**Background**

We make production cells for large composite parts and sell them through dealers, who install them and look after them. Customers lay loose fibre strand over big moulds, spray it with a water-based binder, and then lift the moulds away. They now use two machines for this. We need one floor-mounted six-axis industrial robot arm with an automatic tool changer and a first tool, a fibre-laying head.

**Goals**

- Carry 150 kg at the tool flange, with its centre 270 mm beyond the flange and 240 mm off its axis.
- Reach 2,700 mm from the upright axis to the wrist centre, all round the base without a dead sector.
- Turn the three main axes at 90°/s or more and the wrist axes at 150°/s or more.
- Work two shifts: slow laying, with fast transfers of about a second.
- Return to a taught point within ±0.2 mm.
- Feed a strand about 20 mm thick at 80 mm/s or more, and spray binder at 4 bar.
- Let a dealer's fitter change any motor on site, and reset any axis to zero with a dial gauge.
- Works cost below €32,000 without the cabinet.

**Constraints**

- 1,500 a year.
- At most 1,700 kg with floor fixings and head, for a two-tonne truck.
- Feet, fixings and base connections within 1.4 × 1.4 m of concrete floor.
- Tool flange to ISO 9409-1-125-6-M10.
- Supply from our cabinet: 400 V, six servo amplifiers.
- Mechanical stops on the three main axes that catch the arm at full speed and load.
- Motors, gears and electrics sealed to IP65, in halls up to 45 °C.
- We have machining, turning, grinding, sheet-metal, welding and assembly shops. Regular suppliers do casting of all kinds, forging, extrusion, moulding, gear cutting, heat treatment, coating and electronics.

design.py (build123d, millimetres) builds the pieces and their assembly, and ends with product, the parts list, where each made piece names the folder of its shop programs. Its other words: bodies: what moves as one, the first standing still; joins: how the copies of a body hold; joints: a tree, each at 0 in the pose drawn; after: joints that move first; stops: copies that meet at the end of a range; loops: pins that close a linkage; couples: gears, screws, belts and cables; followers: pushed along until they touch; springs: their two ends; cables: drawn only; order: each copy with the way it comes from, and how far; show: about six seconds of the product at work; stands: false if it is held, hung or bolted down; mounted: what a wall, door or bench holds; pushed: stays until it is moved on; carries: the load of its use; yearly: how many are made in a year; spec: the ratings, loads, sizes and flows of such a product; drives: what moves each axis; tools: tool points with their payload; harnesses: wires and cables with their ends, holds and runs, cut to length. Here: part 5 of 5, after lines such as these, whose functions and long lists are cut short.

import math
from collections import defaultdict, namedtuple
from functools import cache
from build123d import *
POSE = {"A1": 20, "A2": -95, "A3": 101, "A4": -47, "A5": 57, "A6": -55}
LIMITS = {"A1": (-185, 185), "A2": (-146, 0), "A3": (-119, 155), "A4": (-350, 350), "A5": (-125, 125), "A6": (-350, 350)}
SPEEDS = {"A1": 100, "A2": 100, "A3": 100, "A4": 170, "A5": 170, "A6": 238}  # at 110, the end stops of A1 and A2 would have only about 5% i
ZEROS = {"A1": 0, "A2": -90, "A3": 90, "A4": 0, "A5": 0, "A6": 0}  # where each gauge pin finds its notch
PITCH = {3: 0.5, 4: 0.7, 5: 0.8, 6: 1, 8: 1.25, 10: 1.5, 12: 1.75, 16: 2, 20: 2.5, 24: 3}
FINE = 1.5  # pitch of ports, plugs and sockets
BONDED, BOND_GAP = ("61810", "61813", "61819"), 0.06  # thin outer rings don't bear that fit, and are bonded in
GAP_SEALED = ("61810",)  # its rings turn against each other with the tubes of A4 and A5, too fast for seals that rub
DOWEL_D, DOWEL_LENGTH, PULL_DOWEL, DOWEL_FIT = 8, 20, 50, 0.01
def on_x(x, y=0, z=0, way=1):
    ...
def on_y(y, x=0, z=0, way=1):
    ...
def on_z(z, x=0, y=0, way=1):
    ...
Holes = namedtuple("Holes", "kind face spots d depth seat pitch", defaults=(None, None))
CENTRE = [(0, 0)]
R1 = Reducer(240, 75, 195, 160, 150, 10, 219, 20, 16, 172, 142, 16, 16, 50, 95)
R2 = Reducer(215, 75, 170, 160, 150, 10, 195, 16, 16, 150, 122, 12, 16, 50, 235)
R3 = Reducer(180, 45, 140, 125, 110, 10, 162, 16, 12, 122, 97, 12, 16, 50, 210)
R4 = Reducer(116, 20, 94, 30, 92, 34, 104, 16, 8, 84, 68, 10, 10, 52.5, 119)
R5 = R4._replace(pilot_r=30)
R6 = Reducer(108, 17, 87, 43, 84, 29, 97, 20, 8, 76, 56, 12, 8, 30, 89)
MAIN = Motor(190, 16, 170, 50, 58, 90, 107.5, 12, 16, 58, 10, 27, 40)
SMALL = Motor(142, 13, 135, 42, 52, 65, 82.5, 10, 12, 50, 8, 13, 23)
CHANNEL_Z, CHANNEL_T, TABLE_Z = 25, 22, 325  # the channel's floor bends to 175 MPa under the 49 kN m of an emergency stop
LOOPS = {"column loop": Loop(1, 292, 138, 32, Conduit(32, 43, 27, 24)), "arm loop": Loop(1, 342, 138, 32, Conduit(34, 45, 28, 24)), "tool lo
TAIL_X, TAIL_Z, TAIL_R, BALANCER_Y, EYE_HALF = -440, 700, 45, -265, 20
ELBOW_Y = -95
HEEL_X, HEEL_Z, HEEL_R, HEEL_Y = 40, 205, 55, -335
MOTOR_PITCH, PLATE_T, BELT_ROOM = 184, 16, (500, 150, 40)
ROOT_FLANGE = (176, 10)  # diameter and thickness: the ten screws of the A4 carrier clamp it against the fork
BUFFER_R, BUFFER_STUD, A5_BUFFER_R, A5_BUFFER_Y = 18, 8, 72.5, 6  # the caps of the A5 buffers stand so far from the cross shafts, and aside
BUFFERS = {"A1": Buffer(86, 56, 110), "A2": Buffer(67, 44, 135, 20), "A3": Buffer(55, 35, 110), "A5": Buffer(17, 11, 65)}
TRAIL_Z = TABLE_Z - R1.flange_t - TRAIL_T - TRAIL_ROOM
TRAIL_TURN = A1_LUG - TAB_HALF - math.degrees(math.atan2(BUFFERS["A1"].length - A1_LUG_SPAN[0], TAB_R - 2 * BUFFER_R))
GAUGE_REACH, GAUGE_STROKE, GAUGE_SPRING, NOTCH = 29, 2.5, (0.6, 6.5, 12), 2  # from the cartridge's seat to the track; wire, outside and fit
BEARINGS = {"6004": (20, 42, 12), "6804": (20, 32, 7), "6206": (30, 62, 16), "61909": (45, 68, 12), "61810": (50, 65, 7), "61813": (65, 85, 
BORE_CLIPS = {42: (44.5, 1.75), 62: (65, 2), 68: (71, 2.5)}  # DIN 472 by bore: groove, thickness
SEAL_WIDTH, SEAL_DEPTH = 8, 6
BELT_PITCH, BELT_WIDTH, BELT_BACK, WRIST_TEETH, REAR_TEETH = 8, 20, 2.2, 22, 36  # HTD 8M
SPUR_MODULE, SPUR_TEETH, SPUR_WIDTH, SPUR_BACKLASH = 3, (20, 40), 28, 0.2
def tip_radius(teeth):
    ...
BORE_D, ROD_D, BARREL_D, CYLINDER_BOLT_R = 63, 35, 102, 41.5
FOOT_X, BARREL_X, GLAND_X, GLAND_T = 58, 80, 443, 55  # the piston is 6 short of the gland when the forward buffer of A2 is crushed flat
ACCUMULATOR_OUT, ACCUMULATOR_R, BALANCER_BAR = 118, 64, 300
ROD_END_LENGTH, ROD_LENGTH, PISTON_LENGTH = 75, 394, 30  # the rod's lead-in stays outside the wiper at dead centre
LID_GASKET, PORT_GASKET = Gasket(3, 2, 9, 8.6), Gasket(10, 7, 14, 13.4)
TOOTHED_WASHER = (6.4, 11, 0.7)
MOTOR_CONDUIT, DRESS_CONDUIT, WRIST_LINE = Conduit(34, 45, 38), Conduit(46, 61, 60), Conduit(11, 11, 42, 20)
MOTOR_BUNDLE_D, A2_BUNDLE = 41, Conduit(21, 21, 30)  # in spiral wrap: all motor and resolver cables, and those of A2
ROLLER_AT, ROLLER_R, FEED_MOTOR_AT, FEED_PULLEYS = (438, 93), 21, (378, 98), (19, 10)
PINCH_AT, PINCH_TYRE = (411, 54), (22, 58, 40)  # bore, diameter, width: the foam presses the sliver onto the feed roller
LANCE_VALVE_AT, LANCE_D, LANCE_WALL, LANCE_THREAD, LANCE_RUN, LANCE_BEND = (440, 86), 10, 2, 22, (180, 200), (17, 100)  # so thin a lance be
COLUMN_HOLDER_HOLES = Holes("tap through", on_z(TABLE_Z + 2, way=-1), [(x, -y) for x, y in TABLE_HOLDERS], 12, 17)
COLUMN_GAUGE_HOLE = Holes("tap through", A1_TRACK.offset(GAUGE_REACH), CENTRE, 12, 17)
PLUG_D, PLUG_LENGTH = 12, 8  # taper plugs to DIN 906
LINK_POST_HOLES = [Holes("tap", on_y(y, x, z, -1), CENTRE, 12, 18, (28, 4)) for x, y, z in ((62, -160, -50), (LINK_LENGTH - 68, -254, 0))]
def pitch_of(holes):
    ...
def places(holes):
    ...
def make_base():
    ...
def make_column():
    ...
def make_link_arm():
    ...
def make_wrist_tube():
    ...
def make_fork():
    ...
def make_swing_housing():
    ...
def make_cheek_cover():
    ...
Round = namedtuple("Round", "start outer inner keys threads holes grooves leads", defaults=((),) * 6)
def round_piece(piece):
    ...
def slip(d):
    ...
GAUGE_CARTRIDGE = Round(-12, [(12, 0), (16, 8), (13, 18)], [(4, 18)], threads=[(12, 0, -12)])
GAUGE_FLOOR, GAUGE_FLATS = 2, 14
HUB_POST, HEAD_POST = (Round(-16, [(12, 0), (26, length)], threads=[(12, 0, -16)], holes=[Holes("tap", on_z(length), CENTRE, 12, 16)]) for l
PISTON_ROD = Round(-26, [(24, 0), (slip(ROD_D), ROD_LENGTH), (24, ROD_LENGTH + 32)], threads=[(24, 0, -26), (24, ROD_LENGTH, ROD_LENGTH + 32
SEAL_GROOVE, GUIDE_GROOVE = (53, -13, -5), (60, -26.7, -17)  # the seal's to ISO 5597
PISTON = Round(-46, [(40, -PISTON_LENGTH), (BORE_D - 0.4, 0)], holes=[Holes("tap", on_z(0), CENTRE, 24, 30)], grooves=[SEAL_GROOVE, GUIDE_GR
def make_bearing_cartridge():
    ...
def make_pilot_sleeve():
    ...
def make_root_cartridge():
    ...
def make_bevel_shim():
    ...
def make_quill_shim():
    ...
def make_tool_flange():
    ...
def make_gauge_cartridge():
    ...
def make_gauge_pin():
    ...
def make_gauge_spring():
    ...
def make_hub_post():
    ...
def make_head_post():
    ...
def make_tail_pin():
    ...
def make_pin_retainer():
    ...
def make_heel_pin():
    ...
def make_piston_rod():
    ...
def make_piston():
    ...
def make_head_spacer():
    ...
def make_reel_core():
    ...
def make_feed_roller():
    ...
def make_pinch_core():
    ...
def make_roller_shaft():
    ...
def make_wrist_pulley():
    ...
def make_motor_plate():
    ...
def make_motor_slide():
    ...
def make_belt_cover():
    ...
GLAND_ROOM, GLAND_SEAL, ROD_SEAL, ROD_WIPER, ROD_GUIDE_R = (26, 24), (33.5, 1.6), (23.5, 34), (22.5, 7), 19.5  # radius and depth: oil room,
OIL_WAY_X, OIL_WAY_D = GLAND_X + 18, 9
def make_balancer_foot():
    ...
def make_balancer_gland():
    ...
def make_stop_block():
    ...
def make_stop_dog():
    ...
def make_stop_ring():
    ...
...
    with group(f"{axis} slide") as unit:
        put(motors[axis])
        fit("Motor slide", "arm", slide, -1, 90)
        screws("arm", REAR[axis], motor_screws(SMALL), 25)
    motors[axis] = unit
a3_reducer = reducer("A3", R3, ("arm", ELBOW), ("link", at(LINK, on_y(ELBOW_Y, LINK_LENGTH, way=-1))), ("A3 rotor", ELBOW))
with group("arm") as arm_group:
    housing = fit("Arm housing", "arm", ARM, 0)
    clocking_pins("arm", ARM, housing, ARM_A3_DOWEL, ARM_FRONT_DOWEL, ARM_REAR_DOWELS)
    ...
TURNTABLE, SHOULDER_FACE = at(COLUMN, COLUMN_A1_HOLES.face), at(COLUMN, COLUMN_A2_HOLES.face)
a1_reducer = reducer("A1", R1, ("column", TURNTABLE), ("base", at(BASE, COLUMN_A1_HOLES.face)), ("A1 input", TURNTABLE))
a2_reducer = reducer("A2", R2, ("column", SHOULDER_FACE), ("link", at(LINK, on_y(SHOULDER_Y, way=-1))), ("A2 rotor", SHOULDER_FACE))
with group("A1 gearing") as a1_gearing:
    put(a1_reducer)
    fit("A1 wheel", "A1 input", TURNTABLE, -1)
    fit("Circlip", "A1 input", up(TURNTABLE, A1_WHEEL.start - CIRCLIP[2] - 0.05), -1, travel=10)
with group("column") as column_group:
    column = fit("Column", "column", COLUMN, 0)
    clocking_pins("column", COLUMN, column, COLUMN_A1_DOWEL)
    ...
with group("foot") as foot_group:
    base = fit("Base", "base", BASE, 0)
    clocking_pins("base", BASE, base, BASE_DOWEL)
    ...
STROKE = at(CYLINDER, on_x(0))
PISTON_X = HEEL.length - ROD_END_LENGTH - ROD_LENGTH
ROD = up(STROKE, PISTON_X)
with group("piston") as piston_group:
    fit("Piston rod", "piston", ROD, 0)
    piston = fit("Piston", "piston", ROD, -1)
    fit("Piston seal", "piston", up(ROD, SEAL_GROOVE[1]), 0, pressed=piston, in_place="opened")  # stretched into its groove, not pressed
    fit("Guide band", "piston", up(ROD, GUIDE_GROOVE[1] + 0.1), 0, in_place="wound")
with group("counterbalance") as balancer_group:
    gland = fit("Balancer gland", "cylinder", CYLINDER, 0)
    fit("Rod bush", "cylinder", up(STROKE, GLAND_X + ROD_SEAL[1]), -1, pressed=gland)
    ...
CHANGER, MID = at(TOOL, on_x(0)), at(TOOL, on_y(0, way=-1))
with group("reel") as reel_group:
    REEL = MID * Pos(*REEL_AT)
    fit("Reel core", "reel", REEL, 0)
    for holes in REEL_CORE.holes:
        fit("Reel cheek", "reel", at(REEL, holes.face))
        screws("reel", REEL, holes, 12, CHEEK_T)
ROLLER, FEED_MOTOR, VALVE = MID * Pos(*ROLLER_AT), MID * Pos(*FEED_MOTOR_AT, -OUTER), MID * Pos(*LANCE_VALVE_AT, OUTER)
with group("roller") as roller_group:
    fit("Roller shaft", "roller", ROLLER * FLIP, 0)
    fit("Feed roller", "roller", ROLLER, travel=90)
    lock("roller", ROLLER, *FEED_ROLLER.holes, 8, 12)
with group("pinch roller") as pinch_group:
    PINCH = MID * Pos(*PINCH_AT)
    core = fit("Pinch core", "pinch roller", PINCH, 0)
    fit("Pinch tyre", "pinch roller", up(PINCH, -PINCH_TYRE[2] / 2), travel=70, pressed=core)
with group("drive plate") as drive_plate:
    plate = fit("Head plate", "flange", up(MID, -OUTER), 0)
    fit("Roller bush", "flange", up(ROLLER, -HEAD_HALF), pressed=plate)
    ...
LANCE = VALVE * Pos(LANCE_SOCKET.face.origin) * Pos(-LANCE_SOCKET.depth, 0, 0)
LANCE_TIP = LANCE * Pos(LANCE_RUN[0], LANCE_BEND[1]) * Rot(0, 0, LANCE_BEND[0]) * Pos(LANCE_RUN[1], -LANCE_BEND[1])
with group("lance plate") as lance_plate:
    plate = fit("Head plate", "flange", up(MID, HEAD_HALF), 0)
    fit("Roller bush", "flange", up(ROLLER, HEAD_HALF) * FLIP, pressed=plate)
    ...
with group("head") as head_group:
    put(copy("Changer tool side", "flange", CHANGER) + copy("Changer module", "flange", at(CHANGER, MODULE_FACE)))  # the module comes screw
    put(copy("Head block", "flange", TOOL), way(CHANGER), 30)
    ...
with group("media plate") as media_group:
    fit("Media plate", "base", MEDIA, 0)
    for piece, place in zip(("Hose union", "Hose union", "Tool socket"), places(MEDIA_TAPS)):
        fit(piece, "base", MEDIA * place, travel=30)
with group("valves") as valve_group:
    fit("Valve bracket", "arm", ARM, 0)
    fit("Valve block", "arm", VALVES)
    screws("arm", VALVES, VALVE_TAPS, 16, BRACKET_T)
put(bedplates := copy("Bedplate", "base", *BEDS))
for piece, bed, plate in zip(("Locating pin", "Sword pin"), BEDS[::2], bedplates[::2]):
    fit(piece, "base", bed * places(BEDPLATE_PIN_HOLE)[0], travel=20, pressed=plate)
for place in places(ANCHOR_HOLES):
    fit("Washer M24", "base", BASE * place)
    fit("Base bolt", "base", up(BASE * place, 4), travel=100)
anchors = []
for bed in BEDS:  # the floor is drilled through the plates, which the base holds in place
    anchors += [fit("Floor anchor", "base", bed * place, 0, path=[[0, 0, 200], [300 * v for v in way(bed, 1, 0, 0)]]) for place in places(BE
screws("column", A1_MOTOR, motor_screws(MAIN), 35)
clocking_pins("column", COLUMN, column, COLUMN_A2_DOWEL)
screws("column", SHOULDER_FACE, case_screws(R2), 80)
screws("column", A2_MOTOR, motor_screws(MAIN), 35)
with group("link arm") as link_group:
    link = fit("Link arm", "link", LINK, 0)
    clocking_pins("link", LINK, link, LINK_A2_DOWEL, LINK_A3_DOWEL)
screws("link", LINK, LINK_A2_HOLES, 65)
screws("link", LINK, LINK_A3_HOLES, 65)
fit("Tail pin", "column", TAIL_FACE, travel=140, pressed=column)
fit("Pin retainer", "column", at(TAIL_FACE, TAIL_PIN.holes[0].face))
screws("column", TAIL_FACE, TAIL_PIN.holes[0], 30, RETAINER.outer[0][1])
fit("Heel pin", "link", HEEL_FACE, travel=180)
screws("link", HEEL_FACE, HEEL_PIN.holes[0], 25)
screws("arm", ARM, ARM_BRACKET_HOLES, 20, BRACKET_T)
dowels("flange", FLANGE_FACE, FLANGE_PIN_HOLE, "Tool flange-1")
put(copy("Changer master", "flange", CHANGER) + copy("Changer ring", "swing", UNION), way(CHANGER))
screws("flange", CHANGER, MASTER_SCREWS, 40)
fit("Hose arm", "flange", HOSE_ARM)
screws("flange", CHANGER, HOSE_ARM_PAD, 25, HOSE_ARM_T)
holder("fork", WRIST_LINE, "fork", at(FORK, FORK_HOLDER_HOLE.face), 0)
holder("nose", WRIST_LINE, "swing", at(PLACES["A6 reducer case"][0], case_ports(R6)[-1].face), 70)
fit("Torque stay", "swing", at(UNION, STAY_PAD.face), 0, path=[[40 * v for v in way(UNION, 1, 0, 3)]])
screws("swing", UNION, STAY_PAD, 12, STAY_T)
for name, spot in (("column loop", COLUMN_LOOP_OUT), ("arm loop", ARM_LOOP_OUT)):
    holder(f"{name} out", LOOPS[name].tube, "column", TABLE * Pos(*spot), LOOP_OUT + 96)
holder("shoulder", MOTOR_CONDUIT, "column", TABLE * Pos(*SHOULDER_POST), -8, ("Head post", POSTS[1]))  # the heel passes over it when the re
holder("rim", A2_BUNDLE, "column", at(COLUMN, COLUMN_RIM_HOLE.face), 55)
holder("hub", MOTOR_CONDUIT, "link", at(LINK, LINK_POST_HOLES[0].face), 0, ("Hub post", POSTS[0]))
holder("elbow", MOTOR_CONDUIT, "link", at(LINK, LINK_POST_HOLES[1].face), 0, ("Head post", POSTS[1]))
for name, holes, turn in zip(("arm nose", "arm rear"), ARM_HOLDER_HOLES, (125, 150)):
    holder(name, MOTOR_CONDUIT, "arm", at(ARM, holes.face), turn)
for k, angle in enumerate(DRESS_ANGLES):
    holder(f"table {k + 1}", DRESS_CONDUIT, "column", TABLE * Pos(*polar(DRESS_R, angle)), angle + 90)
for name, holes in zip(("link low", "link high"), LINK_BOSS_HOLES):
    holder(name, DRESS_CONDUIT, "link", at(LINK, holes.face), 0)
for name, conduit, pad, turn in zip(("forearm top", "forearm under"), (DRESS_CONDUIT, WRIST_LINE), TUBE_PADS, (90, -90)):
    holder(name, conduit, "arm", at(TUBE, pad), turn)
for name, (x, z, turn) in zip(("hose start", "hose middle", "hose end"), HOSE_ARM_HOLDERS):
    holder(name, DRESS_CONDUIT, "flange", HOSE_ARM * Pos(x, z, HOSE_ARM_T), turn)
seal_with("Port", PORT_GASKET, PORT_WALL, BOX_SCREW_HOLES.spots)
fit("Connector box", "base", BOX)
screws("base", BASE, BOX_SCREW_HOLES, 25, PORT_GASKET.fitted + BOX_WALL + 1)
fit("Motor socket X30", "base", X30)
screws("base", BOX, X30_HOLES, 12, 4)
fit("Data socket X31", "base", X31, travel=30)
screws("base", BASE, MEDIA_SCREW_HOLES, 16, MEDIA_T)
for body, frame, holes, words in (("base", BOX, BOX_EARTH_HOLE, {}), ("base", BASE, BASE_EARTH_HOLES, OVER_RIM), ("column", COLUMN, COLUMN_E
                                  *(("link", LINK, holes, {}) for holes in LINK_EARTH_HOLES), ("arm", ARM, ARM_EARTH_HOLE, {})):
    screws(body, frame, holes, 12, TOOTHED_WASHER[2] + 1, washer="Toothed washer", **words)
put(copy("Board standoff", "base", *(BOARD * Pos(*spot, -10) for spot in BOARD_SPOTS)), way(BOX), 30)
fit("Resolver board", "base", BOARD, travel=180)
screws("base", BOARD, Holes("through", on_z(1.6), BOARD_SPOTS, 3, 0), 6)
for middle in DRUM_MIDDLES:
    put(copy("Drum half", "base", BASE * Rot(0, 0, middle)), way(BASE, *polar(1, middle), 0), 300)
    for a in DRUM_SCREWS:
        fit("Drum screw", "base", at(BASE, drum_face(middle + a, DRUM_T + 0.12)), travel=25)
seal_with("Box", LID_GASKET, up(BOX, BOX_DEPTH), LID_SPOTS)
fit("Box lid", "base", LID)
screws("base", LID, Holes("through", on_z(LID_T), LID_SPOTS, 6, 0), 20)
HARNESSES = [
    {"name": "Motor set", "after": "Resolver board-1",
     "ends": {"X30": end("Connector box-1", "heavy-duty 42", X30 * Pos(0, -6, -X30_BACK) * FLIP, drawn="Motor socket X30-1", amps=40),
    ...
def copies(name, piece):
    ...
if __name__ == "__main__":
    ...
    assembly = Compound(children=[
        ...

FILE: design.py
        *copies("Balancer foot", make_balancer_foot()),  # Balancer foot
        *copies("Balancer gland", make_balancer_gland()),  # Balancer gland
        *copies("Base", make_base()),  # Base
        *copies("Bearing cartridge", make_bearing_cartridge()),  # Bearing cartridge
        *copies("Bedplate", make_bedplate()),  # Bedplate
        *copies("Belt cover", make_belt_cover()),  # Belt cover
        *copies("Bevel shim", make_bevel_shim()),  # Bevel shim
        *copies("Box gasket", make_box_gasket()),  # Box gasket
        *copies("Box lid", make_box_lid()),  # Box lid
        *copies("Cheek cover", make_cheek_cover()),  # Cheek cover
        *copies("Column", make_column()),  # Column
        *copies("Connector box", make_connector_box()),  # Connector box
        *copies("Drum half", make_drum_half()),  # Drum half
        *copies("Feed roller", make_feed_roller()),  # Feed roller
        *copies("Fork", make_fork()),  # Fork
        *copies("Gauge cartridge", make_gauge_cartridge()),  # Gauge cartridge
        *copies("Gauge pin", make_gauge_pin()),  # Gauge pin
        *copies("Gauge spring", make_gauge_spring()),  # Gauge spring
        *copies("Head block", make_head_block()),  # Head block
        *copies("Head plate", make_head_plate()),  # Head plate
        *copies("Head post", make_head_post()),  # Head post
        *copies("Head spacer", make_head_spacer()),  # Head spacer
        *copies("Heel pin", make_heel_pin()),  # Heel pin
        *copies("Hose arm", make_hose_arm()),  # Hose arm
        *copies("Hub post", make_hub_post()),  # Hub post
        *copies("Lance", make_lance()),  # Lance
        *copies("Link arm", make_link_arm()),  # Link arm
        *copies("Loop shelf", make_loop_shelf()),  # Loop shelf
        *copies("Media plate", make_media_plate()),  # Media plate
        *copies("Motor plate", make_motor_plate()),  # Motor plate
        *copies("Motor slide", make_motor_slide()),  # Motor slide
        *copies("Pilot sleeve", make_pilot_sleeve()),  # Pilot sleeve
        *copies("Pin retainer", make_pin_retainer()),  # Pin retainer
        *copies("Pinch core", make_pinch_core()),  # Pinch core
        *copies("Piston", make_piston()),  # Piston
        *copies("Piston rod", make_piston_rod()),  # Piston rod
        *copies("Port gasket", make_port_gasket()),  # Port gasket
        *copies("Quill shim", make_quill_shim()),  # Quill shim
        *copies("Reel cheek", make_reel_cheek()),  # Reel cheek
        *copies("Reel core", make_reel_core()),  # Reel core
        *copies("Resolver board", make_resolver_board()),  # Resolver board
        *copies("Roller shaft", make_roller_shaft()),  # Roller shaft
        *copies("Root cartridge", make_root_cartridge()),  # Root cartridge
        *copies("Stop block", make_stop_block()),  # Stop block
        *copies("Stop dog", make_stop_dog()),  # Stop dog
        *copies("Stop ring", make_stop_ring()),  # Stop ring
        *copies("Swing housing", make_swing_housing()),  # Swing housing
        *copies("Tail pin", make_tail_pin()),  # Tail pin
        *copies("Tool flange", make_tool_flange()),  # Tool flange
        *copies("Torque stay", make_torque_stay()),  # Torque stay
        *copies("Valve bracket", make_valve_bracket()),  # Valve bracket
        *copies("Wrist pulley", make_wrist_pulley()),  # Wrist pulley
        *copies("Wrist tube", make_wrist_tube()),  # Wrist tube
        *copies("A1 buffer", stop_buffer(BUFFERS["A1"])),  # A1 buffer
        *copies("A1 output seal", reducer_seal(R1.carrier_r)),  # A1 output seal
        *copies("A1 reducer carrier", reducer_carrier(R1)),  # A1 reducer carrier
        *copies("A1 reducer case", reducer_case(R1)),  # A1 reducer case
        *copies("A1 reducer input", reducer_crank(R1)),  # A1 reducer input
        *copies("A2 buffer", stop_buffer(BUFFERS["A2"])),  # A2 buffer
        *copies("A2 output seal", reducer_seal(R2.carrier_r)),  # A2 output seal
        *copies("A2 reducer carrier", reducer_carrier(R2)),  # A2 reducer carrier
        *copies("A2 reducer case", reducer_case(R2)),  # A2 reducer case
        *copies("A2 reducer input", reducer_crank(R2)),  # A2 reducer input
        *copies("A3 input seal", reducer_seal(A3_INPUT_R)),  # A3 input seal
        *copies("A3 output seal", reducer_seal(R3.carrier_r)),  # A3 output seal
        *copies("A3 reducer carrier", reducer_carrier(R3)),  # A3 reducer carrier
        *copies("A3 reducer case", reducer_case(R3)),  # A3 reducer case
        *copies("A3 reducer input", reducer_crank(R3)),  # A3 reducer input
        *copies("A4 input seal", reducer_seal(CRANKS[R4].outer[0][0] / 2)),  # A4 input seal
        *copies("A4 output seal", reducer_seal(R4.carrier_r)),  # A4 output seal
        *copies("A4 rear seal", reducer_seal(R4.carrier_r)),  # A4 rear seal
        *copies("A4 reducer carrier", reducer_carrier(R4)),  # A4 reducer carrier
        *copies("A4 reducer case", reducer_case(R4)),  # A4 reducer case
        *copies("A4 reducer input", reducer_crank(R4)),  # A4 reducer input
        *copies("A5 buffer", stop_buffer(BUFFERS["A5"])),  # A5 buffer
        *copies("A5 output seal", reducer_seal(R5.carrier_r)),  # A5 output seal
        *copies("A5 reducer carrier", reducer_carrier(R5)),  # A5 reducer carrier
        *copies("A5 reducer case", reducer_case(R5)),  # A5 reducer case
        *copies("A5 reducer input", reducer_crank(R5)),  # A5 reducer input
        *copies("A6 output seal", reducer_seal(R6.carrier_r)),  # A6 output seal
        *copies("A6 reducer carrier", reducer_carrier(R6)),  # A6 reducer carrier
        *copies("A6 reducer case", reducer_case(R6)),  # A6 reducer case
        *copies("A6 reducer input", reducer_crank(R6)),  # A6 reducer input
        *copies("Accumulator", accumulator()),  # Accumulator
        *copies("Barrel seal", o_ring(BORE_D, 2)),  # Barrel seal
        *copies("Base bolt", hex_stud(36, 15, 24, 90)),  # Base bolt
        *copies("Bearing 6004 inner", bearing_ring("6004", outer=False)),  # Bearing 6004 inner
        *copies("Bearing 6004 outer", bearing_ring("6004", outer=True)),  # Bearing 6004 outer
        *copies("Bearing 6206 inner", bearing_ring("6206", outer=False)),  # Bearing 6206 inner
        *copies("Bearing 6206 outer", bearing_ring("6206", outer=True)),  # Bearing 6206 outer
        *copies("Bearing 6804 inner", bearing_ring("6804", outer=False)),  # Bearing 6804 inner
        *copies("Bearing 6804 outer", bearing_ring("6804", outer=True)),  # Bearing 6804 outer
        *copies("Bearing 61810 inner", bearing_ring("61810", outer=False)),  # Bearing 61810 inner
        *copies("Bearing 61810 outer", bearing_ring("61810", outer=True)),  # Bearing 61810 outer
        *copies("Bearing 61813 inner", bearing_ring("61813", outer=False)),  # Bearing 61813 inner
        *copies("Bearing 61813 outer", bearing_ring("61813", outer=True)),  # Bearing 61813 outer
        *copies("Bearing 61819 inner", bearing_ring("61819", outer=False)),  # Bearing 61819 inner
        *copies("Bearing 61819 outer", bearing_ring("61819", outer=True)),  # Bearing 61819 outer
        *copies("Bearing 61909 inner", bearing_ring("61909", outer=False)),  # Bearing 61909 inner

        *copies("Bearing 61909 outer", bearing_ring("61909", outer=True)),  # Bearing 61909 outer
        *copies("Board spacer", hex_spacer(5.5, 3, 10)),  # Board spacer
        *copies("Board standoff", hex_stud(5.5, 10, 3, 6, 3)),  # Board standoff
        *copies("Box spacer", sleeve(6.4, LID_GASKET.spacer, LID_GASKET.fitted)),  # Box spacer
        *copies("Bursting plug", hex_stud(17, 8, 12, 12, 6)),  # Bursting plug
        *copies("Changer master", changer_master()),  # Changer master
        *copies("Changer module", changer_module()),  # Changer module
        *copies("Changer ring", changer_ring()),  # Changer ring
        *copies("Changer tool side", changer_tool_side()),  # Changer tool side
        *copies("Circlip", circlip()),  # Circlip
        *copies("Circlip 42", bore_clip(42)),  # Circlip 42
        *copies("Circlip 62", bore_clip(62)),  # Circlip 62
        *copies("Circlip 68", bore_clip(68)),  # Circlip 68
        *copies("Conduit holder 11", conduit_holder(WRIST_LINE)),  # Conduit holder 11
        *copies("Conduit holder 21", conduit_holder(A2_BUNDLE)),  # Conduit holder 21
        *copies("Conduit holder 34", conduit_holder(MOTOR_CONDUIT)),  # Conduit holder 34
        *copies("Conduit holder 46", conduit_holder(DRESS_CONDUIT)),  # Conduit holder 46
        *copies("Data socket X31", bulkhead(27, 24)),  # Data socket X31
        *copies("Diamond pin", diamond_pin()),  # Diamond pin
        *copies("Dowel 8", dowel(8)),  # Dowel 8
        *copies("Dowel 10", dowel(10)),  # Dowel 10
        *copies("Drum screw", button_screw()),  # Drum screw
        *copies("Feed belt", belt(*FEED_PULLEYS, FEED.length, 1, 6)),  # Feed belt
        *copies("Feed driver", circuit_module((76, 50), DRIVER_HOLES)),  # Feed driver
        *copies("Feed motor", feed_motor()),  # Feed motor
        *copies("Feed motor shaft", round_piece(Round(-34, [(6, -6.1)]))),  # Feed motor shaft
        *copies("Feed pulley", round_piece(GT2_PULLEYS["Feed pulley"])),  # Feed pulley
        *copies("Filling valve", hex_stud(17, 14, 12, 12, 6)),  # Filling valve
        *copies("Floor anchor", floor_anchor()),  # Floor anchor
        *copies("Friction shim", friction_shim()),  # Friction shim
        *copies("Gauge clip", e_clip()),  # Gauge clip
        *copies("Gauge seal", o_ring(3.5, 1.5)),  # Gauge seal
        *copies("Grease nipple", grease_nipple()),  # Grease nipple
        *copies("Guide band", sleeve(GUIDE_GROOVE[0], slip(BORE_D), 9.5)),  # Guide band
        *copies("Head controller", circuit_module((69, 53), CONTROLLER_HOLES)),  # Head controller
        *copies("Hose union", bulkhead(19, 18)),  # Hose union
        *copies("Idler hub", idler_hub()),  # Idler hub
        *copies("Idler roller", idler_roller()),  # Idler roller
        *copies("Key", parallel_key()),  # Key
        *copies("Lance valve", lance_valve()),  # Lance valve
        *copies("Large mitre gear", mitre_gear(*MITRES["Large mitre gear"])),  # Large mitre gear
        *copies("Locating pin", locating_pin(False)),  # Locating pin
        *copies("Loop clamp 20", loop_clamp(LOOPS["tool loop"].tube)),  # Loop clamp 20
        *copies("Loop clamp 32", loop_clamp(LOOPS["column loop"].tube)),  # Loop clamp 32
        *copies("Loop clamp 34", loop_clamp(LOOPS["arm loop"].tube)),  # Loop clamp 34
        *copies("Main motor brake", motor_brake(MAIN)),  # Main motor brake
        *copies("Main motor resolver", motor_resolver(MAIN)),  # Main motor resolver
        *copies("Main motor rotor", motor_rotor(MAIN)),  # Main motor rotor
        *copies("Main motor stator", motor_stator(MAIN)),  # Main motor stator
        *copies("Motor belt", belt(*[tip_radius(REAR_TEETH)] * 2, MOTOR_PITCH, BELT_BACK, BELT_WIDTH)),  # Motor belt
        *copies("Motor socket X30", motor_socket()),  # Motor socket X30
        *copies("Nozzle", nozzle()),  # Nozzle
        *copies("Oil plug", hex_stud(17, 4, 12, 12, 8)),  # Oil plug
        *copies("Pinch tyre", sleeve(*PINCH_TYRE)),  # Pinch tyre
        *copies("Pinion seal", lip_seal(23.6, 32, 7)),  # Pinion seal
        *copies("Piston seal", piston_seal()),  # Piston seal
        *copies("Port spacer", sleeve(8.4, PORT_GASKET.spacer, PORT_GASKET.fitted)),  # Port spacer
        *copies("Pressure gauge", pressure_gauge()),  # Pressure gauge
        *copies("Pull dowel", dowel(DOWEL_D + DOWEL_FIT, PULL_DOWEL)),  # Pull dowel
        *copies("Quill mitre gear", mitre_gear(*MITRES["Quill mitre gear"])),  # Quill mitre gear
        *copies("Quill seal", lip_seal(44.4, 68, SEAL_WIDTH)),  # Quill seal
        *copies("Rod bush", rod_bush()),  # Rod bush
        *copies("Rod end", rod_end()),  # Rod end
        *copies("Rod seal", lip_seal(ROD_D - 0.6, 2 * ROD_SEAL[0], 8)),  # Rod seal
        *copies("Rod wiper", lip_seal(ROD_D - 0.6, 2 * ROD_WIPER[0], ROD_WIPER[1])),  # Rod wiper
        *copies("Roller bush", roller_bush()),  # Roller bush
        *copies("Roller pulley", round_piece(GT2_PULLEYS["Roller pulley"])),  # Roller pulley
        *copies("Root dowel", dowel(DOWEL_D, DOWEL_LENGTH + ROOT_FLANGE[1])),  # Root dowel
        *copies("Set screw M3x4", set_screw(3, 4)),  # Set screw M3x4
        *copies("Set screw M5x5", set_screw(5, 5)),  # Set screw M5x5
        *copies("Set screw M5x12", set_screw(5, 12)),  # Set screw M5x12
        *copies("Shaft seal", lip_seal(19.6, 42, 7)),  # Shaft seal
        *copies("Small mitre gear", mitre_gear(*MITRES["Small mitre gear"])),  # Small mitre gear
        *copies("Spigot seal 168", o_ring(168 - GLAND_DEPTH - 3, 3)),  # Spigot seal 168
        *copies("Spigot seal 184", o_ring(184 - GLAND_DEPTH - 3, 3)),  # Spigot seal 184
        *copies("Spigot seal 220", o_ring(220 - GLAND_DEPTH - 3, 3)),  # Spigot seal 220
        *copies("Spigot seal 300", o_ring(300 - GLAND_DEPTH - 3, 3)),  # Spigot seal 300
        *copies("Stop buffer", stop_buffer(BUFFERS["A3"])),  # Stop buffer
        *copies("Swing seal", lip_seal(94.2, 120.1, SEAL_WIDTH)),  # Swing seal
        *copies("Sword pin", locating_pin(True)),  # Sword pin
        *copies("Tail bush", tail_bush()),  # Tail bush
        *copies("Taper plug", set_screw(PLUG_D, PLUG_LENGTH)),  # Taper plug
        *copies("Tool socket", bulkhead(19, 16)),  # Tool socket
        *copies("Toothed washer", sleeve(*TOOTHED_WASHER)),  # Toothed washer
        *copies("Valve block", valve_block()),  # Valve block
        *copies("Washer M8", sleeve(8.4, 16, 1.6)),  # Washer M8
        *copies("Washer M10", sleeve(10.5, 20, 2)),  # Washer M10
        *copies("Washer M24", sleeve(25, 44, 4)),  # Washer M24
        *copies("Wrist belt", wrist_belt()),  # Wrist belt
        *copies("Wrist motor brake", motor_brake(SMALL)),  # Wrist motor brake
        *copies("Wrist motor resolver", motor_resolver(SMALL)),  # Wrist motor resolver
        *copies("Wrist motor rotor", motor_rotor(SMALL)),  # Wrist motor rotor
        *copies("Wrist motor stator", motor_stator(SMALL)),  # Wrist motor stator
        *copies("Screw M3x6", cap_screw(3, 6)),  # Screw M3x6
        *copies("Screw M3x10", cap_screw(3, 10)),  # Screw M3x10
        *copies("Screw M3x12", cap_screw(3, 12)),  # Screw M3x12
        *copies("Screw M4x12", cap_screw(4, 12)),  # Screw M4x12
        *copies("Screw M5x12", cap_screw(5, 12)),  # Screw M5x12
        *copies("Screw M5x16", cap_screw(5, 16)),  # Screw M5x16
        *copies("Screw M6x12", cap_screw(6, 12)),  # Screw M6x12
        *copies("Screw M6x16", cap_screw(6, 16)),  # Screw M6x16
        *copies("Screw M6x20", cap_screw(6, 20)),  # Screw M6x20
        *copies("Screw M6x35", cap_screw(6, 35)),  # Screw M6x35
        *copies("Screw M8x20", cap_screw(8, 20)),  # Screw M8x20
        *copies("Screw M8x25", cap_screw(8, 25)),  # Screw M8x25
        *copies("Screw M8x30", cap_screw(8, 30)),  # Screw M8x30
        *copies("Screw M8x35", cap_screw(8, 35)),  # Screw M8x35
        *copies("Screw M8x40", cap_screw(8, 40)),  # Screw M8x40
        *copies("Screw M8x45", cap_screw(8, 45)),  # Screw M8x45
        *copies("Screw M10x25", cap_screw(10, 25)),  # Screw M10x25
        *copies("Screw M10x30", cap_screw(10, 30)),  # Screw M10x30
        *copies("Screw M10x40", cap_screw(10, 40)),  # Screw M10x40
        *copies("Screw M10x45", cap_screw(10, 45)),  # Screw M10x45
        *copies("Screw M10x60", cap_screw(10, 60)),  # Screw M10x60
        *copies("Screw M10x70", cap_screw(10, 70)),  # Screw M10x70
        *copies("Screw M10x80", cap_screw(10, 80)),  # Screw M10x80
        *copies("Screw M12x30", cap_screw(12, 30)),  # Screw M12x30
        *copies("Screw M12x35", cap_screw(12, 35)),  # Screw M12x35
        *copies("Screw M12x40", cap_screw(12, 40)),  # Screw M12x40
        *copies("Screw M12x55", cap_screw(12, 55)),  # Screw M12x55
        *copies("Screw M16x50", cap_screw(16, 50)),  # Screw M16x50
        *copies("Screw M16x65", cap_screw(16, 65)),  # Screw M16x65
        *copies("Screw M16x80", cap_screw(16, 80)),  # Screw M16x80
    ])

# The iron is GJS-500-7, the light-alloy castings come from the foundry as T6, and 42CrMo4 is bought quenched and tempered.
ORANGE, IRON, ALLOY, WROUGHT, STEEL, TOUGH = "#dd6420 paint", "ductile iron", "aluminium A356", "aluminium 6061-T6", "steel C45", "alloy steel 42CrMo4"


def made(material, finish, *names):
    return {name: {"folder": name.lower().replace(" ", "_"), "material": material, "finish": finish} for name in names}


def bought(name, grams, finish="steel", material="steel", threads=()):
    return {"bought": name, "grams": grams, "finish": finish, "material": material, **({"threads": list(threads)} if threads else {})}


def rubber(name, grams):
    return bought(name, grams, "black rubber", "rubber FKM" if "FKM" in name else "polyurethane rubber" if "polyurethane" in name else "rubber")


def tapped(*sets):
    return [{"male": False, "d": holes.d, "pitch": pitch_of(holes), "from": point(place), "to": point(place, z=-holes.depth)} for holes in sets if holes.kind.startswith("tap") for place in places(holes)]


def stud(d, length, pitch=None):
    return [{"male": True, "d": d, "pitch": pitch or PITCH[d], "from": [0, 0, 0], "to": [0, 0, -length]}]


def reducer_pieces(axis, r, torque, tilt, kilograms, finish):
    name = f"{axis} cycloidal reducer {r.ratio}:1, {torque} Nm, with main bearings for a tilt of {tilt} kNm at work and {2 * tilt} kNm in an emergency stop"
    seals = {"output": r.carrier_r, **{R3: {"input": 20}, R4: {"rear": r.carrier_r, "input": 40}}.get(r, {})}
    return {f"{axis} reducer case": bought(name, (470 if r.flange_t > 30 else 250) * kilograms, finish, threads=tapped(*case_ports(r), *stop_seats(r), *[gauge_port(r)] * (r is not R1), *[A2_MOTOR_TAPS] * (r is R2))),
            f"{axis} reducer carrier": bought(name, (515 if r.flange_t > 30 else 640) * kilograms, threads=tapped(carrier_screws(r))),
            f"{axis} reducer input": bought(name, 450 if r in (R5, R6) else 1500),
            **{f"{axis} {place} seal": bought(name, grams, "black rubber", "rubber FKM") for place, grams in seals.items()},
            f"Spigot seal {2 * r.spigot_r}": rubber(f"O-ring {2 * r.spigot_r - 5} x 3 FKM", 10)}


def motor_pieces(size, name, kilograms):
    shares = {"stator": (600, "black paint"), "rotor": (250, "steel"), "brake": (100, "black paint"), "resolver": (50, "black paint")}
    return {f"{size} motor {part}": bought(name, share * kilograms, finish) for part, (share, finish) in shares.items()}


def hinge(name, on, frame, moves=None, **words):
    return {"name": name, "type": "hinge", "on": on, "moves": moves or name, "at": point(frame), "axis": way(frame), **words}


def axis_joint(name, on, moves, frame):
    return hinge(name, on, frame, moves, range=[limit - POSE[name] for limit in LIMITS[name]])


def geared(follows, axis, ratio, sense=1):
    return {"follows": follows, "drive": axis, "ratio": sense * ratio, "between": [f"{axis} reducer input-1", f"{axis} reducer {'case' if axis in ('A1', 'A3', 'A5') else 'carrier'}-1"], "unit": True}


def drive(axis, size, k, m, ratio, **words):
    return {"joint": axis, "by": [f"{size} motor stator-{k}", f"{size} motor rotor-{k}"], "rated": round(m.torque * ratio * EFFICIENCY, -1), "peak": round(OVERLOAD * m.torque * ratio * EFFICIENCY, -1), "speed": SPEEDS[axis], "brake": True, **words}


EFFICIENCY, OVERLOAD = 0.85, 2.3  # of the gearing; what the amplifiers allow for speeding up
CHANGER_NAME, FEED_NAME = "robot tool changer, 200 kg, ISO 9409-1-125, locked by springs and released by air, with sensors on CAN, three-way rotary union and slip ring", "worm gear motor 24 V 6 W, 90 rpm"
PIECES = {
    **made(IRON, ORANGE, "Base", "Column", "Link arm"),
    **made(ALLOY, ORANGE, "Arm housing", "Wrist tube", "Fork", "Swing housing", "Cheek cover"),
    **made(ALLOY, "black paint", "Connector box"),
    **made(WROUGHT, ORANGE, "Motor plate", "Root cartridge"),
    **made("structural steel S355", ORANGE, "Motor slide"),
    **made("steel DC01", ORANGE, "Belt cover"),
    **made(WROUGHT, "aluminium", "Bearing cartridge", "Pilot sleeve", "Head spacer", "Box lid", "Media plate"),
    **made("aluminium 7075-T6", "aluminium", "Wrist pulley", "A4 tube pulley", "A5 tube pulley", "A4 motor pulley", "A5 motor pulley"),
    **made(WROUGHT, "black paint", "Head block", "Hose arm"),
    **made("aluminium 5052-H32", "aluminium", "Valve bracket"),
    **made(WROUGHT, "white paint", "Lance"),
    **made("steel DC01", "black paint", "Drum half", "Torque stay"),
    **made("structural steel S355", "dark grey paint", "Bedplate"),
    **made("structural steel S355", "steel", "A4 drive tube", "A5 drive tube", "A6 drive tube"),
    **made("structural steel S355", "black paint", "Balancer barrel", "Balancer gland"),
    **made(IRON, "black paint", "Balancer foot"),
    **made(TOUGH, "steel", "A5 quill", "A6 pinion shaft", "A6 cross shaft", "A5 cross shaft", "A5 input shaft", "A6 input shaft", "Tail pin", "Heel pin", "Stop ring"),
    **made(TOUGH, "blackened steel", "Tool flange", "Stop block", "Stop dog"),
    **made(TOUGH, "chrome", "Piston rod"),
    **made(STEEL, "steel", "Bevel shim", "Quill shim", "Roller shaft", "Piston"),
    **made(STEEL, "blackened steel", "Hub post", "Head post", "Pin retainer"),
    **made(STEEL, ORANGE, "Gauge cartridge"),
    **made("tool steel O1", "steel", "Gauge pin"),
    **made("spring steel", "steel", "Gauge spring"),
    **made("case-hardening steel 16MnCr5", "steel", "A1 pinion", "A1 wheel"),
    **made("acetal (POM)", "#efe8d2 plastic", "Reel core", "Feed roller", "Pinch core", "Loop shelf"),
    **made("plywood", "#ddd2a8 paint", "Head plate"),
    **made("MDF", "#7d6243 paint", "Reel cheek"),
    **made("foam", "black rubber", "Box gasket", "Port gasket"),
    **made("FR4", "green", "Resolver board"),
    **reducer_pieces("A1", R1, 7000, 25, 100, "black paint"), **reducer_pieces("A2", R2, 7000, 20, 80, "black paint"), **reducer_pieces("A3", R3, 4900, 11, 50, "black paint"),
    **reducer_pieces("A4", R4, 1400, 3, 13, ORANGE), **reducer_pieces("A5", R5, 1400, 3, 14, ORANGE), **reducer_pieces("A6", R6, 1000, 2, 12, ORANGE),
    **motor_pieces("Main", "AC servomotor 400 V 5 kW, 27 Nm at standstill, up to 4500 rpm, with 24 V 36 Nm brake, resolver and shaft seal", 25),
    **motor_pieces("Wrist", "AC servomotor 400 V 2.5 kW, 13 Nm at standstill, up to 4000 rpm, with 24 V 15 Nm brake and resolver", 14),
    **{f"Bearing {name} {side}": bought(f"ball bearing {name}-{'2RZ' if name in GAP_SEALED else '2RS'} {'C3' if name in BONDED else 'C4'}, {d} x {big} x {width}", round((0.003 if side == "outer" else 0.0015) * (big * big - d * d) * width))
       for name, (d, big, width) in BEARINGS.items() for side in ("inner", "outer")},
    **{f"Screw M{d}x{length}": {"bought": f"ISO4762 M{d}x{length}", "finish": "blackened steel" if d > 5 else "zinc steel"} for d, length in sorted(SCREWS)},
    **{name: {"bought": name.replace("Set screw", "ISO4026"), "finish": "blackened steel"} for name in PLACES if name.startswith("Set screw")},
    "Drum screw": {"bought": "ISO7380 M6x12"}, "Base bolt": {"bought": "ISO4017 M24x90"}, "Washer M24": {"bought": "ISO7089 M24"}, "Washer M10": {"bought": "ISO7089 M10"}, "Washer M8": {"bought": "ISO7089 M8"},
    "Toothed washer": bought("toothed washer DIN 6797 A 6.4", 0.3, "zinc steel", "spring steel"),
    "Dowel 8": {"bought": "ISO2338 8x20"}, "Dowel 10": {"bought": "ISO2338 10x20"}, "Root dowel": {"bought": "ISO2338 8x30"}, "Gauge clip": {"bought": "DIN6799 3.2"},
    "Diamond pin": bought("hardened diamond locating pin, shank 8 r6 x 10, head 7.88 x 10, lands 1.6", 6),
    "Pull dowel": bought("dowel with pulling thread ISO 8735 8 m6 x 50", 18),
    "Locating pin": bought("locating pin DIN 6321 B 16 x 22", 44), "Sword pin": bought("flattened locating pin DIN 6321 C 16 x 22", 34),
    "Floor anchor": bought("resin anchor M20 with nut and washer", 280, "zinc steel"),
    "Friction shim": bought("diamond-coated friction shim 360 x 222 x 0.1, cut to the A3 joint", 48),
    "Key": bought("parallel key DIN 6885 A 6 x 6 x 16", 4),
    "Small mitre gear": bought("case-hardened and ground Zerol mitre gear, module 2.5, 20 teeth, bore 20", 200),  # the curved teeth are drawn straight
    "Large mitre gear": bought("case-hardened and ground Zerol mitre gear, module 2.5, 36 teeth, bore 20", 550),
    "Quill mitre gear": bought("case-hardened and ground Zerol mitre gear, module 2.5, 36 teeth, bore 45", 420),
    "Wrist belt": rubber("toothed belt HTD 624-8M-20", 70), "Motor belt": rubber("toothed belt HTD 656-8M-20", 75), "Feed belt": rubber("toothed belt GT2 214 x 6", 3),
    "Shaft seal": rubber("radial lip seal 20 x 42 x 7 FKM", 12), "Rod seal": rubber("rod seal 35 x 47 x 8, polyurethane, 400 bar", 6), "Rod wiper": rubber("cased rod wiper 35 x 45 x 7, polyurethane", 9),
    "Piston seal": rubber("piston U-ring 63 x 53 x 7.3, polyurethane with back-up ring, 500 bar", 7), "Barrel seal": rubber("O-ring 63 x 2 FKM 90 Shore", 1),
    "Guide band": {**bought("piston guide tape 9.5 x 1.5, cut 190 long from the roll", 8, "#7d6243 plastic", "PTFE"), "flexible": True},
    "Oil plug": bought("magnetic oil plug M12 with sealing ring", 15, "zinc steel", threads=stud(12, 12)),
    "Taper plug": bought("taper oil plug DIN 906 M12 x 1.5", 5, "zinc steel", threads=stud(PLUG_D, PLUG_LENGTH, FINE)),
    "Quill seal": rubber("radial lip seal 45 x 68 x 8 FKM", 30), "Pinion seal": rubber("radial lip seal 24 x 32 x 7 FKM", 5), "Swing seal": rubber("radial lip seal 95 x 120 x 8 FKM", 60), "Gauge seal": rubber("O-ring 3.5 x 1.5 FKM", 0.1),
    **{name: bought(f"crush buffer {2 * size.radius} x {size.length}, {size.kilonewtons} kN over {size.stroke} mm, stud M{BUFFER_STUD}", 2 * size.length, "black plastic", "aluminium", stud(BUFFER_STUD, BUFFER_STUD))
       for name, size in zip(("A1 buffer", "A2 buffer", "Stop buffer", "A5 buffer"), BUFFERS.values())},
    "Rod bush": bought("flanged plain bush 35 x 39 x 16", 35, "brass", "bronze"),
    "Circlip": {**bought("circlip DIN 471 32 x 1.5", 4, "blackened steel", "spring steel"), "flexible": True},
    **{f"Circlip {d}": {**bought(f"circlip DIN 472 {d} x {thickness}", round(d * thickness / 12), "blackened steel", "spring steel"), "flexible": True} for d, (_, thickness) in BORE_CLIPS.items()},
    **{f"Idler {part}": bought("eccentric toothed idler HTD 22-8M-20 on sealed needle bearings", 170) for part in ("hub", "roller")},
    "Pinch tyre": bought("foam roller sleeve 22 x 58 x 40", 12, "#efe8d2 plastic", "foam"),
    "Box spacer": bought("spacer sleeve 6.4 x 9 x 2", 0.5, "zinc steel"), "Port spacer": bought("spacer sleeve 8.4 x 14 x 7", 5, "zinc steel"),
    "Tail bush": bought("plain bearing bush 40 x 46 x 40", 140, "brass", "bronze"),
    "Rod end": bought("hydraulic rod end, bore 40, M24", 1600, "zinc steel", threads=tapped(Holes("tap", on_x(-ROD_END_LENGTH, way=-1), CENTRE, 24, 36))),
    "Accumulator": bought("hydraulic diaphragm accumulator 1 l, 350 bar, nitrogen, M16 x 1.5 with sealing ring", 4800, "black paint", threads=stud(16, 14, FINE)),
    "Pressure gauge": bought("pressure gauge 40 mm, 400 bar, M12 x 1.5 with sealing ring", 90, threads=stud(12, 12, FINE)),
    "Filling valve": bought("filling and bleeding coupling, 630 bar, M12 x 1.5 with sealing ring", 25, "zinc steel", threads=stud(12, 12, FINE)),
    "Bursting plug": bought("bursting disc plug, 350 bar, M12 x 1.5 with sealing ring", 20, "zinc steel", threads=stud(12, 12, FINE)),
    "Grease nipple": bought("grease nipple DIN 71412 A M6", 3, "zinc steel", threads=stud(6, 5.5)),
    **{f"Conduit holder {c.bore}": bought(f"hinged conduit clamp NW {c.bore} that swivels on its stud M12", 4 * c.bore, "black plastic", "PA6", stud(12, 12)) for c in (A2_BUNDLE, MOTOR_CONDUIT, DRESS_CONDUIT, WRIST_LINE)},
    **{f"Loop clamp {loop.tube.bore}": bought(f"ribbed band clamp for conduit NW {loop.tube.bore} that swivels on its stud M12", 3 * loop.tube.bore, "zinc steel", threads=stud(12, 12)) for loop in LOOPS.values()},
    "Motor socket X30": bought("heavy-duty socket 24B with leading earth contacts, an earth bar 8 x 10 mm2 and six motor modules, each 3 x 40 A 690 V and 4 x 10 A", 450, "grey paint", "aluminium"),
    "Data socket X31": bought("M23 panel socket, 12 poles", 70, threads=stud(16, 14, FINE)),
    "Tool socket": bought("M12 panel socket, 4 poles", 25, threads=stud(16, 14, FINE)),
    "Hose union": bought("push-in bulkhead union 8 mm", 30, "brass", "brass", stud(16, 14, FINE)),
    "Board standoff": bought("hexagon standoff M3 x 10, male-female", 2, "brass", "brass", stud(3, 6) + tapped(Holes("tap", on_z(10), CENTRE, 3, 9))),
    "Board spacer": bought("hexagon spacer M3 x 10", 2, "brass", "brass", tapped(Holes("tap", on_z(10), CENTRE, 3, 10))),
    "Valve block": bought("valve terminal 24 V, three stations, with fieldbus node", 1100, "black paint", "aluminium", tapped(VALVE_TAPS)),
    "Changer master": bought(CHANGER_NAME, 3800, "dark grey paint", "aluminium"),
    "Changer ring": bought(CHANGER_NAME, 700, "black paint", "aluminium", tapped(STAY_PAD)),
    "Changer tool side": bought(CHANGER_NAME, 2300, "black paint", "aluminium", tapped(TOOL_SIDE_TAPS, HOSE_ARM_PAD)),
    "Changer module": bought(CHANGER_NAME, 200, "white plastic", "PA6"),
    "Head controller": bought("microcontroller board 69 x 53, 5 V, with CAN", 25, "#1d3f66 plastic", "FR4"),
    "Feed driver": bought("DC motor driver module 24 V 2 A with 5 V output", 25, "#77786a plastic", "FR4"),
    "Feed motor": bought(FEED_NAME, 160, "black plastic", threads=tapped(FEED_MOTOR_TAPS)), "Feed motor shaft": bought(FEED_NAME, 6),
    "Roller pulley": bought("GT2 pulley, 60 teeth, bore 8", 25, "black paint", "aluminium"), "Feed pulley": bought("GT2 pulley, 32 teeth, bore 6", 8, "aluminium", "aluminium"),
    "Roller bush": bought("flanged plain bush 8 x 10 x 6", 1, "grey plastic", "PA6"),
    "Lance valve": bought("sprayer shut-off valve, 6 bar, opened by pilot air", 120, "#e0902a plastic", "PP", tapped(LANCE_VALVE_TAPS, LANCE_SOCKET)),
    "Nozzle": bought("adjustable spray nozzle M10", 15, "black plastic", "PP", tapped(Holes("tap", on_z(-LANCE_SOCKET.depth, way=-1), CENTRE, LANCE_D, LANCE_SOCKET.depth))),
}

for name, sets in {"Column": [COLUMN_HOLDER_HOLES, COLUMN_GAUGE_HOLE], "Link arm": LINK_POST_HOLES, "Piston": PISTON.holes}.items():
    PIECES[name]["threads"] = tapped(*sets)
for name, (_, bore_d, hub_d) in MITRES.items():
    PIECES[name]["threads"] = tapped(*mitre_screws(bore_d, hub_d))
for name, piece in GT2_PULLEYS.items():
    PIECES[name]["threads"] = tapped(*piece.holes)
for name, piece in {"Gauge cartridge": GAUGE_CARTRIDGE, "Hub post": HUB_POST, "Head post": HEAD_POST, "Piston rod": PISTON_ROD}.items():
    PIECES[name]["threads"] = [{"male": True, "d": d, "pitch": PITCH[d], "from": [0, 0, shoulder], "to": [0, 0, tip]} for d, shoulder, tip in piece.threads]
PIECES["Lance"]["threads"] = [{"male": True, "d": LANCE_D, "pitch": 1, "from": point(end), "to": point(end, x)} for end, x in ((Pos(), LANCE_THREAD), (LANCE.inverse() * LANCE_TIP, -LANCE_THREAD))]
for name in ("Lance valve", "Nozzle"):
    PIECES[name]["threads"][-1]["pitch"] = 1

SLIVER = point(ROLLER, 60, -70)  # the sliver of fibre runs from the reel through the rollers' nip, and hangs
NIP = ROLLER * Rot(0, 0, math.degrees(math.atan2(PINCH_AT[1] - ROLLER_AT[1], PINCH_AT[0] - ROLLER_AT[0])))
STRAND = [(point(REEL, -24, -39), way(MID, 5, -3, 0)), (point(NIP, ROLLER_R + 4), way(NIP, 0, 1, 0)), (SLIVER, [0, 0, -1]), ([SLIVER[0] - 20, SLIVER[1], SLIVER[2] - 200], [0, 0, -1])]

product = {
    "name": "Six-axis industrial robot, 150 kg, with fibre head",
    "yearly": 1500,
    "pieces": PIECES,
    "bodies": dict(BODIES),
    "joins": JOINS,
    "joints": [
        # The ranges are the controller's. A1, A2, A3 and A5 have buffers just beyond them.
        axis_joint("A1", "base", "column", up(COLUMN, TABLE_Z)), axis_joint("A2", "column", "link", at(LINK, on_y(0))), axis_joint("A3", "link", "arm", at(ARM, on_y(ELBOW_Y))),
        axis_joint("A4", "arm", "fork", A4_CASE), axis_joint("A5", "fork", "swing", PITCH_AXIS), axis_joint("A6", "swing", "flange", A6_CASE),
        hinge("A1 input", "column", TURNTABLE), hinge("A1 rotor", "column", A1_MOTOR), hinge("A2 rotor", "column", A2_MOTOR), hinge("A3 rotor", "arm", A3_MOTOR),
        hinge("A4 rotor", "arm", REAR["A4"]), hinge("A5 rotor", "arm", REAR["A5"]), hinge("A4 shaft", "arm", A4_CASE), hinge("A5 shaft", "fork", ROOT), hinge("A6 shaft", "fork", ROOT),
        # The A5 and A6 shafts run in the arm as well as the fork, and the A6 pitch shaft's bearings sit in the fork. Each is hinged on the link that it must
        # turn with for its own axis to stand still, as the controller makes it do
        *(hinge(body, on, frame) for body, on, frame in zip(CROSS_BODIES, ("fork", "fork", "fork", "swing"), SEATS)), hinge("A6 input", "swing", A6_CASE),
        *(hinge(name, "fork", frame) for name, frame in IDLERS.items()),
        hinge("stop ring", "base", up(BASE, TRAIL_Z), range=[-TRAIL_TURN, TRAIL_TURN]),
        *({"name": f"{axis} gauge", "type": "slide", "on": body, "moves": f"{axis} gauge", "at": point(frame), "axis": way(frame, z=-1), "range": [0, GAUGE_STROKE], "after": {axis: ZEROS[axis] - POSE[axis]}} for axis, (body, frame) in GAUGES.items()),
        hinge("cylinder", "column", at(CYLINDER, on_y(0))),
        {"name": "piston", "type": "slide", "on": "cylinder", "moves": "piston", "at": point(ROD), "axis": way(STROKE), "range": [BARREL_X + PISTON_LENGTH - PISTON_X, GLAND_X - PISTON_X]},
        hinge("reel", "flange", REEL), hinge("roller", "flange", ROLLER), hinge("pinch roller", "flange", PINCH), hinge("feed motor", "flange", FEED_MOTOR)],
    "stops": [{"joint": "stop ring", "at": side * TRAIL_TURN, "between": ["Stop ring-1", f"A1 buffer-{k}"]} for k, side in ((1, -1), (2, 1))],
    "followers": [{"joint": "stop ring", "between": ["Stop ring-1", "Stop dog-1"], "pushed": True}],
    "springs": [{"copy": f"Gauge spring-{k}", "from": [body, point(frame, z=GAUGE_FLOOR)], "to": [f"{axis} gauge", point(frame, z=GAUGE_FLOOR + GAUGE_SPRING[2])]} for k, (axis, (body, frame)) in enumerate(GAUGES.items(), 1)],
    "loops": [{"between": ["piston", "link"], "at": point(LINK, HEEL_X, BALANCER_Y, HEEL_Z), "axis": way(LINK, 0, 1, 0)}],
    "couples": [
        # Where a reducer's case is the part that turns (A1, A3, A5), the motor's turns against the carrier differ from the ratio by one
        geared("A1 input", "A1", R1.ratio), {"follows": "A1 rotor", "drive": "A1 input", "ratio": -SPUR_TEETH[1] / SPUR_TEETH[0], "between": ["A1 pinion-1", "A1 wheel-1"]},
        geared("A2 rotor", "A2", R2.ratio, -1), geared("A3 rotor", "A3", R3.ratio),
        geared("A4 shaft", "A4", R4.ratio, -1), {"follows": "A4 rotor", "drive": "A4 shaft", "between": ["A4 motor pulley-1", "A4 tube pulley-1"], "belt": "Motor belt-1"},
        geared("A5 input", "A5", R5.ratio), {"follows": "A5 cross shaft", "drive": "A5 input", "between": ["Wrist pulley-1", "Wrist pulley-2"], "belt": "Wrist belt-1"},
        {"follows": "A5 shaft", "drive": "A5 cross shaft", "ratio": -1, "between": ["Quill mitre gear-1", "Large mitre gear-1"]},
        {"follows": "A5 rotor", "drive": "A5 shaft", "between": ["A5 motor pulley-1", "A5 tube pulley-1"], "belt": "Motor belt-2"},
        geared("A6 input", "A6", R6.ratio, -1), {"follows": "A6 pitch shaft", "drive": "A6 input", "ratio": -1, "between": ["Small mitre gear-4", "Small mitre gear-1"]},
        {"follows": "A6 cross shaft", "drive": "A6 pitch shaft", "between": ["Wrist pulley-3", "Wrist pulley-4"], "belt": "Wrist belt-2"},
        {"follows": "A6 shaft", "drive": "A6 cross shaft", "ratio": -1, "between": ["Small mitre gear-2", "Small mitre gear-3"]},
        *({"follows": idler, "drive": CROSS_BODIES[2 * k], "between": [f"Idler roller-{k + 1}", f"Wrist pulley-{2 * k + 1}"], "belt": f"Wrist belt-{k + 1}"} for k, idler in enumerate(IDLERS)),
        {"follows": "feed motor", "drive": "roller", "between": ["Feed pulley-1", "Roller pulley-1"], "belt": "Feed belt-1"},
        {"follows": "pinch roller", "drive": "roller", "between": ["Pinch tyre-1", "Feed roller-1"], "friction": True}],
    "drives": [
        # A2 is helped by the counterbalance: two accumulators of 1 l, precharged to 100 bar and filled with 0.18 l of oil to 110 bar with the link arm upright.
        # A fast stroke gives 231 bar, 266 at 55 C, and about 300 if it also runs through the buffer.
        # Rated is what a motor holds without end, at rest or slowly. At full speed about half of it remains; the second or so of a fast move draws on the peak.
        drive("A1", "Main", 1, MAIN, R1.ratio * SPUR_TEETH[1] / SPUR_TEETH[0]), drive("A2", "Main", 2, MAIN, R2.ratio), drive("A3", "Main", 3, MAIN, R3.ratio),
        drive("A4", "Wrist", 1, SMALL, R4.ratio), drive("A5", "Wrist", 2, SMALL, R5.ratio, **{"with": "A4"}), drive("A6", "Wrist", 3, SMALL, R6.ratio, **{"with": "A4"}),
        {"joint": "roller", "by": ["Feed motor-1", "Feed motor shaft-1"], "rated": 0.6, "peak": 1.5, "speed": 280}],
    "tools": [{"on": "Tool flange-1", "at": point(TOOL), "payload_kg": 150}],  # rated 270 beyond the flange and 240 off its axis, where it asks 350 N m of A6, 850 of A4 and A5, 3,350 of A3
    "harnesses": HARNESSES,
    "cables": [{"d": 22, "finish": "#efe9cf fabric", "through": [["flange", spot, direction] for spot, direction in STRAND]}],  # wound on the reel, and pressed flat in the nip
    "order": ORDER,
    "show": [{"move": {"A1": -45, "A2": 25, "A3": -12, "A4": 25, "A5": -15}, "seconds": 1.5},
             {"move": {"A1": -20, "A2": 45, "A3": -8, "A4": 60, "A5": -80, "A6": -50, "roller": 360, "reel": 165}, "seconds": 1.5},
             {"move": {"A1": 30, "A2": 15, "A3": -35, "A4": -20, "A5": -128, "A6": 40, "roller": 720, "reel": 330}, "seconds": 1.5},
             {"move": {"A1": 0, "A2": 0, "A3": 0, "A4": 0, "A5": 0, "A6": 0, "roller": 1080, "reel": 495}, "seconds": 1.5}],
    "stands": False,  # anchored, and run inside interlocked guards: nothing on the arm limits its force
    "mounted": bedplates + anchors,
    "carries": [{"on": ["Tool flange-1"], "newtons": 1500}],
    "spec": {"grams": 1_335_000,
             "mates": [["Tool flange-1", "PCD 125"]], "loads": [{"in": "Balancer barrel-1", "bar": BALANCER_BAR}],
             "flows": [{"of": "water", "bar": 4, "in": point(LANCE, 3), "out": point(LANCE_TIP, -3), "bore": 4},
                       {"of": "oil", "bar": BALANCER_BAR, "in": point(CYLINDER, OIL_WAY_X, -ACCUMULATOR_OUT), "out": point(CYLINDER, OIL_WAY_X, 0, -ACCUMULATOR_OUT), "bore": 5}]},
}
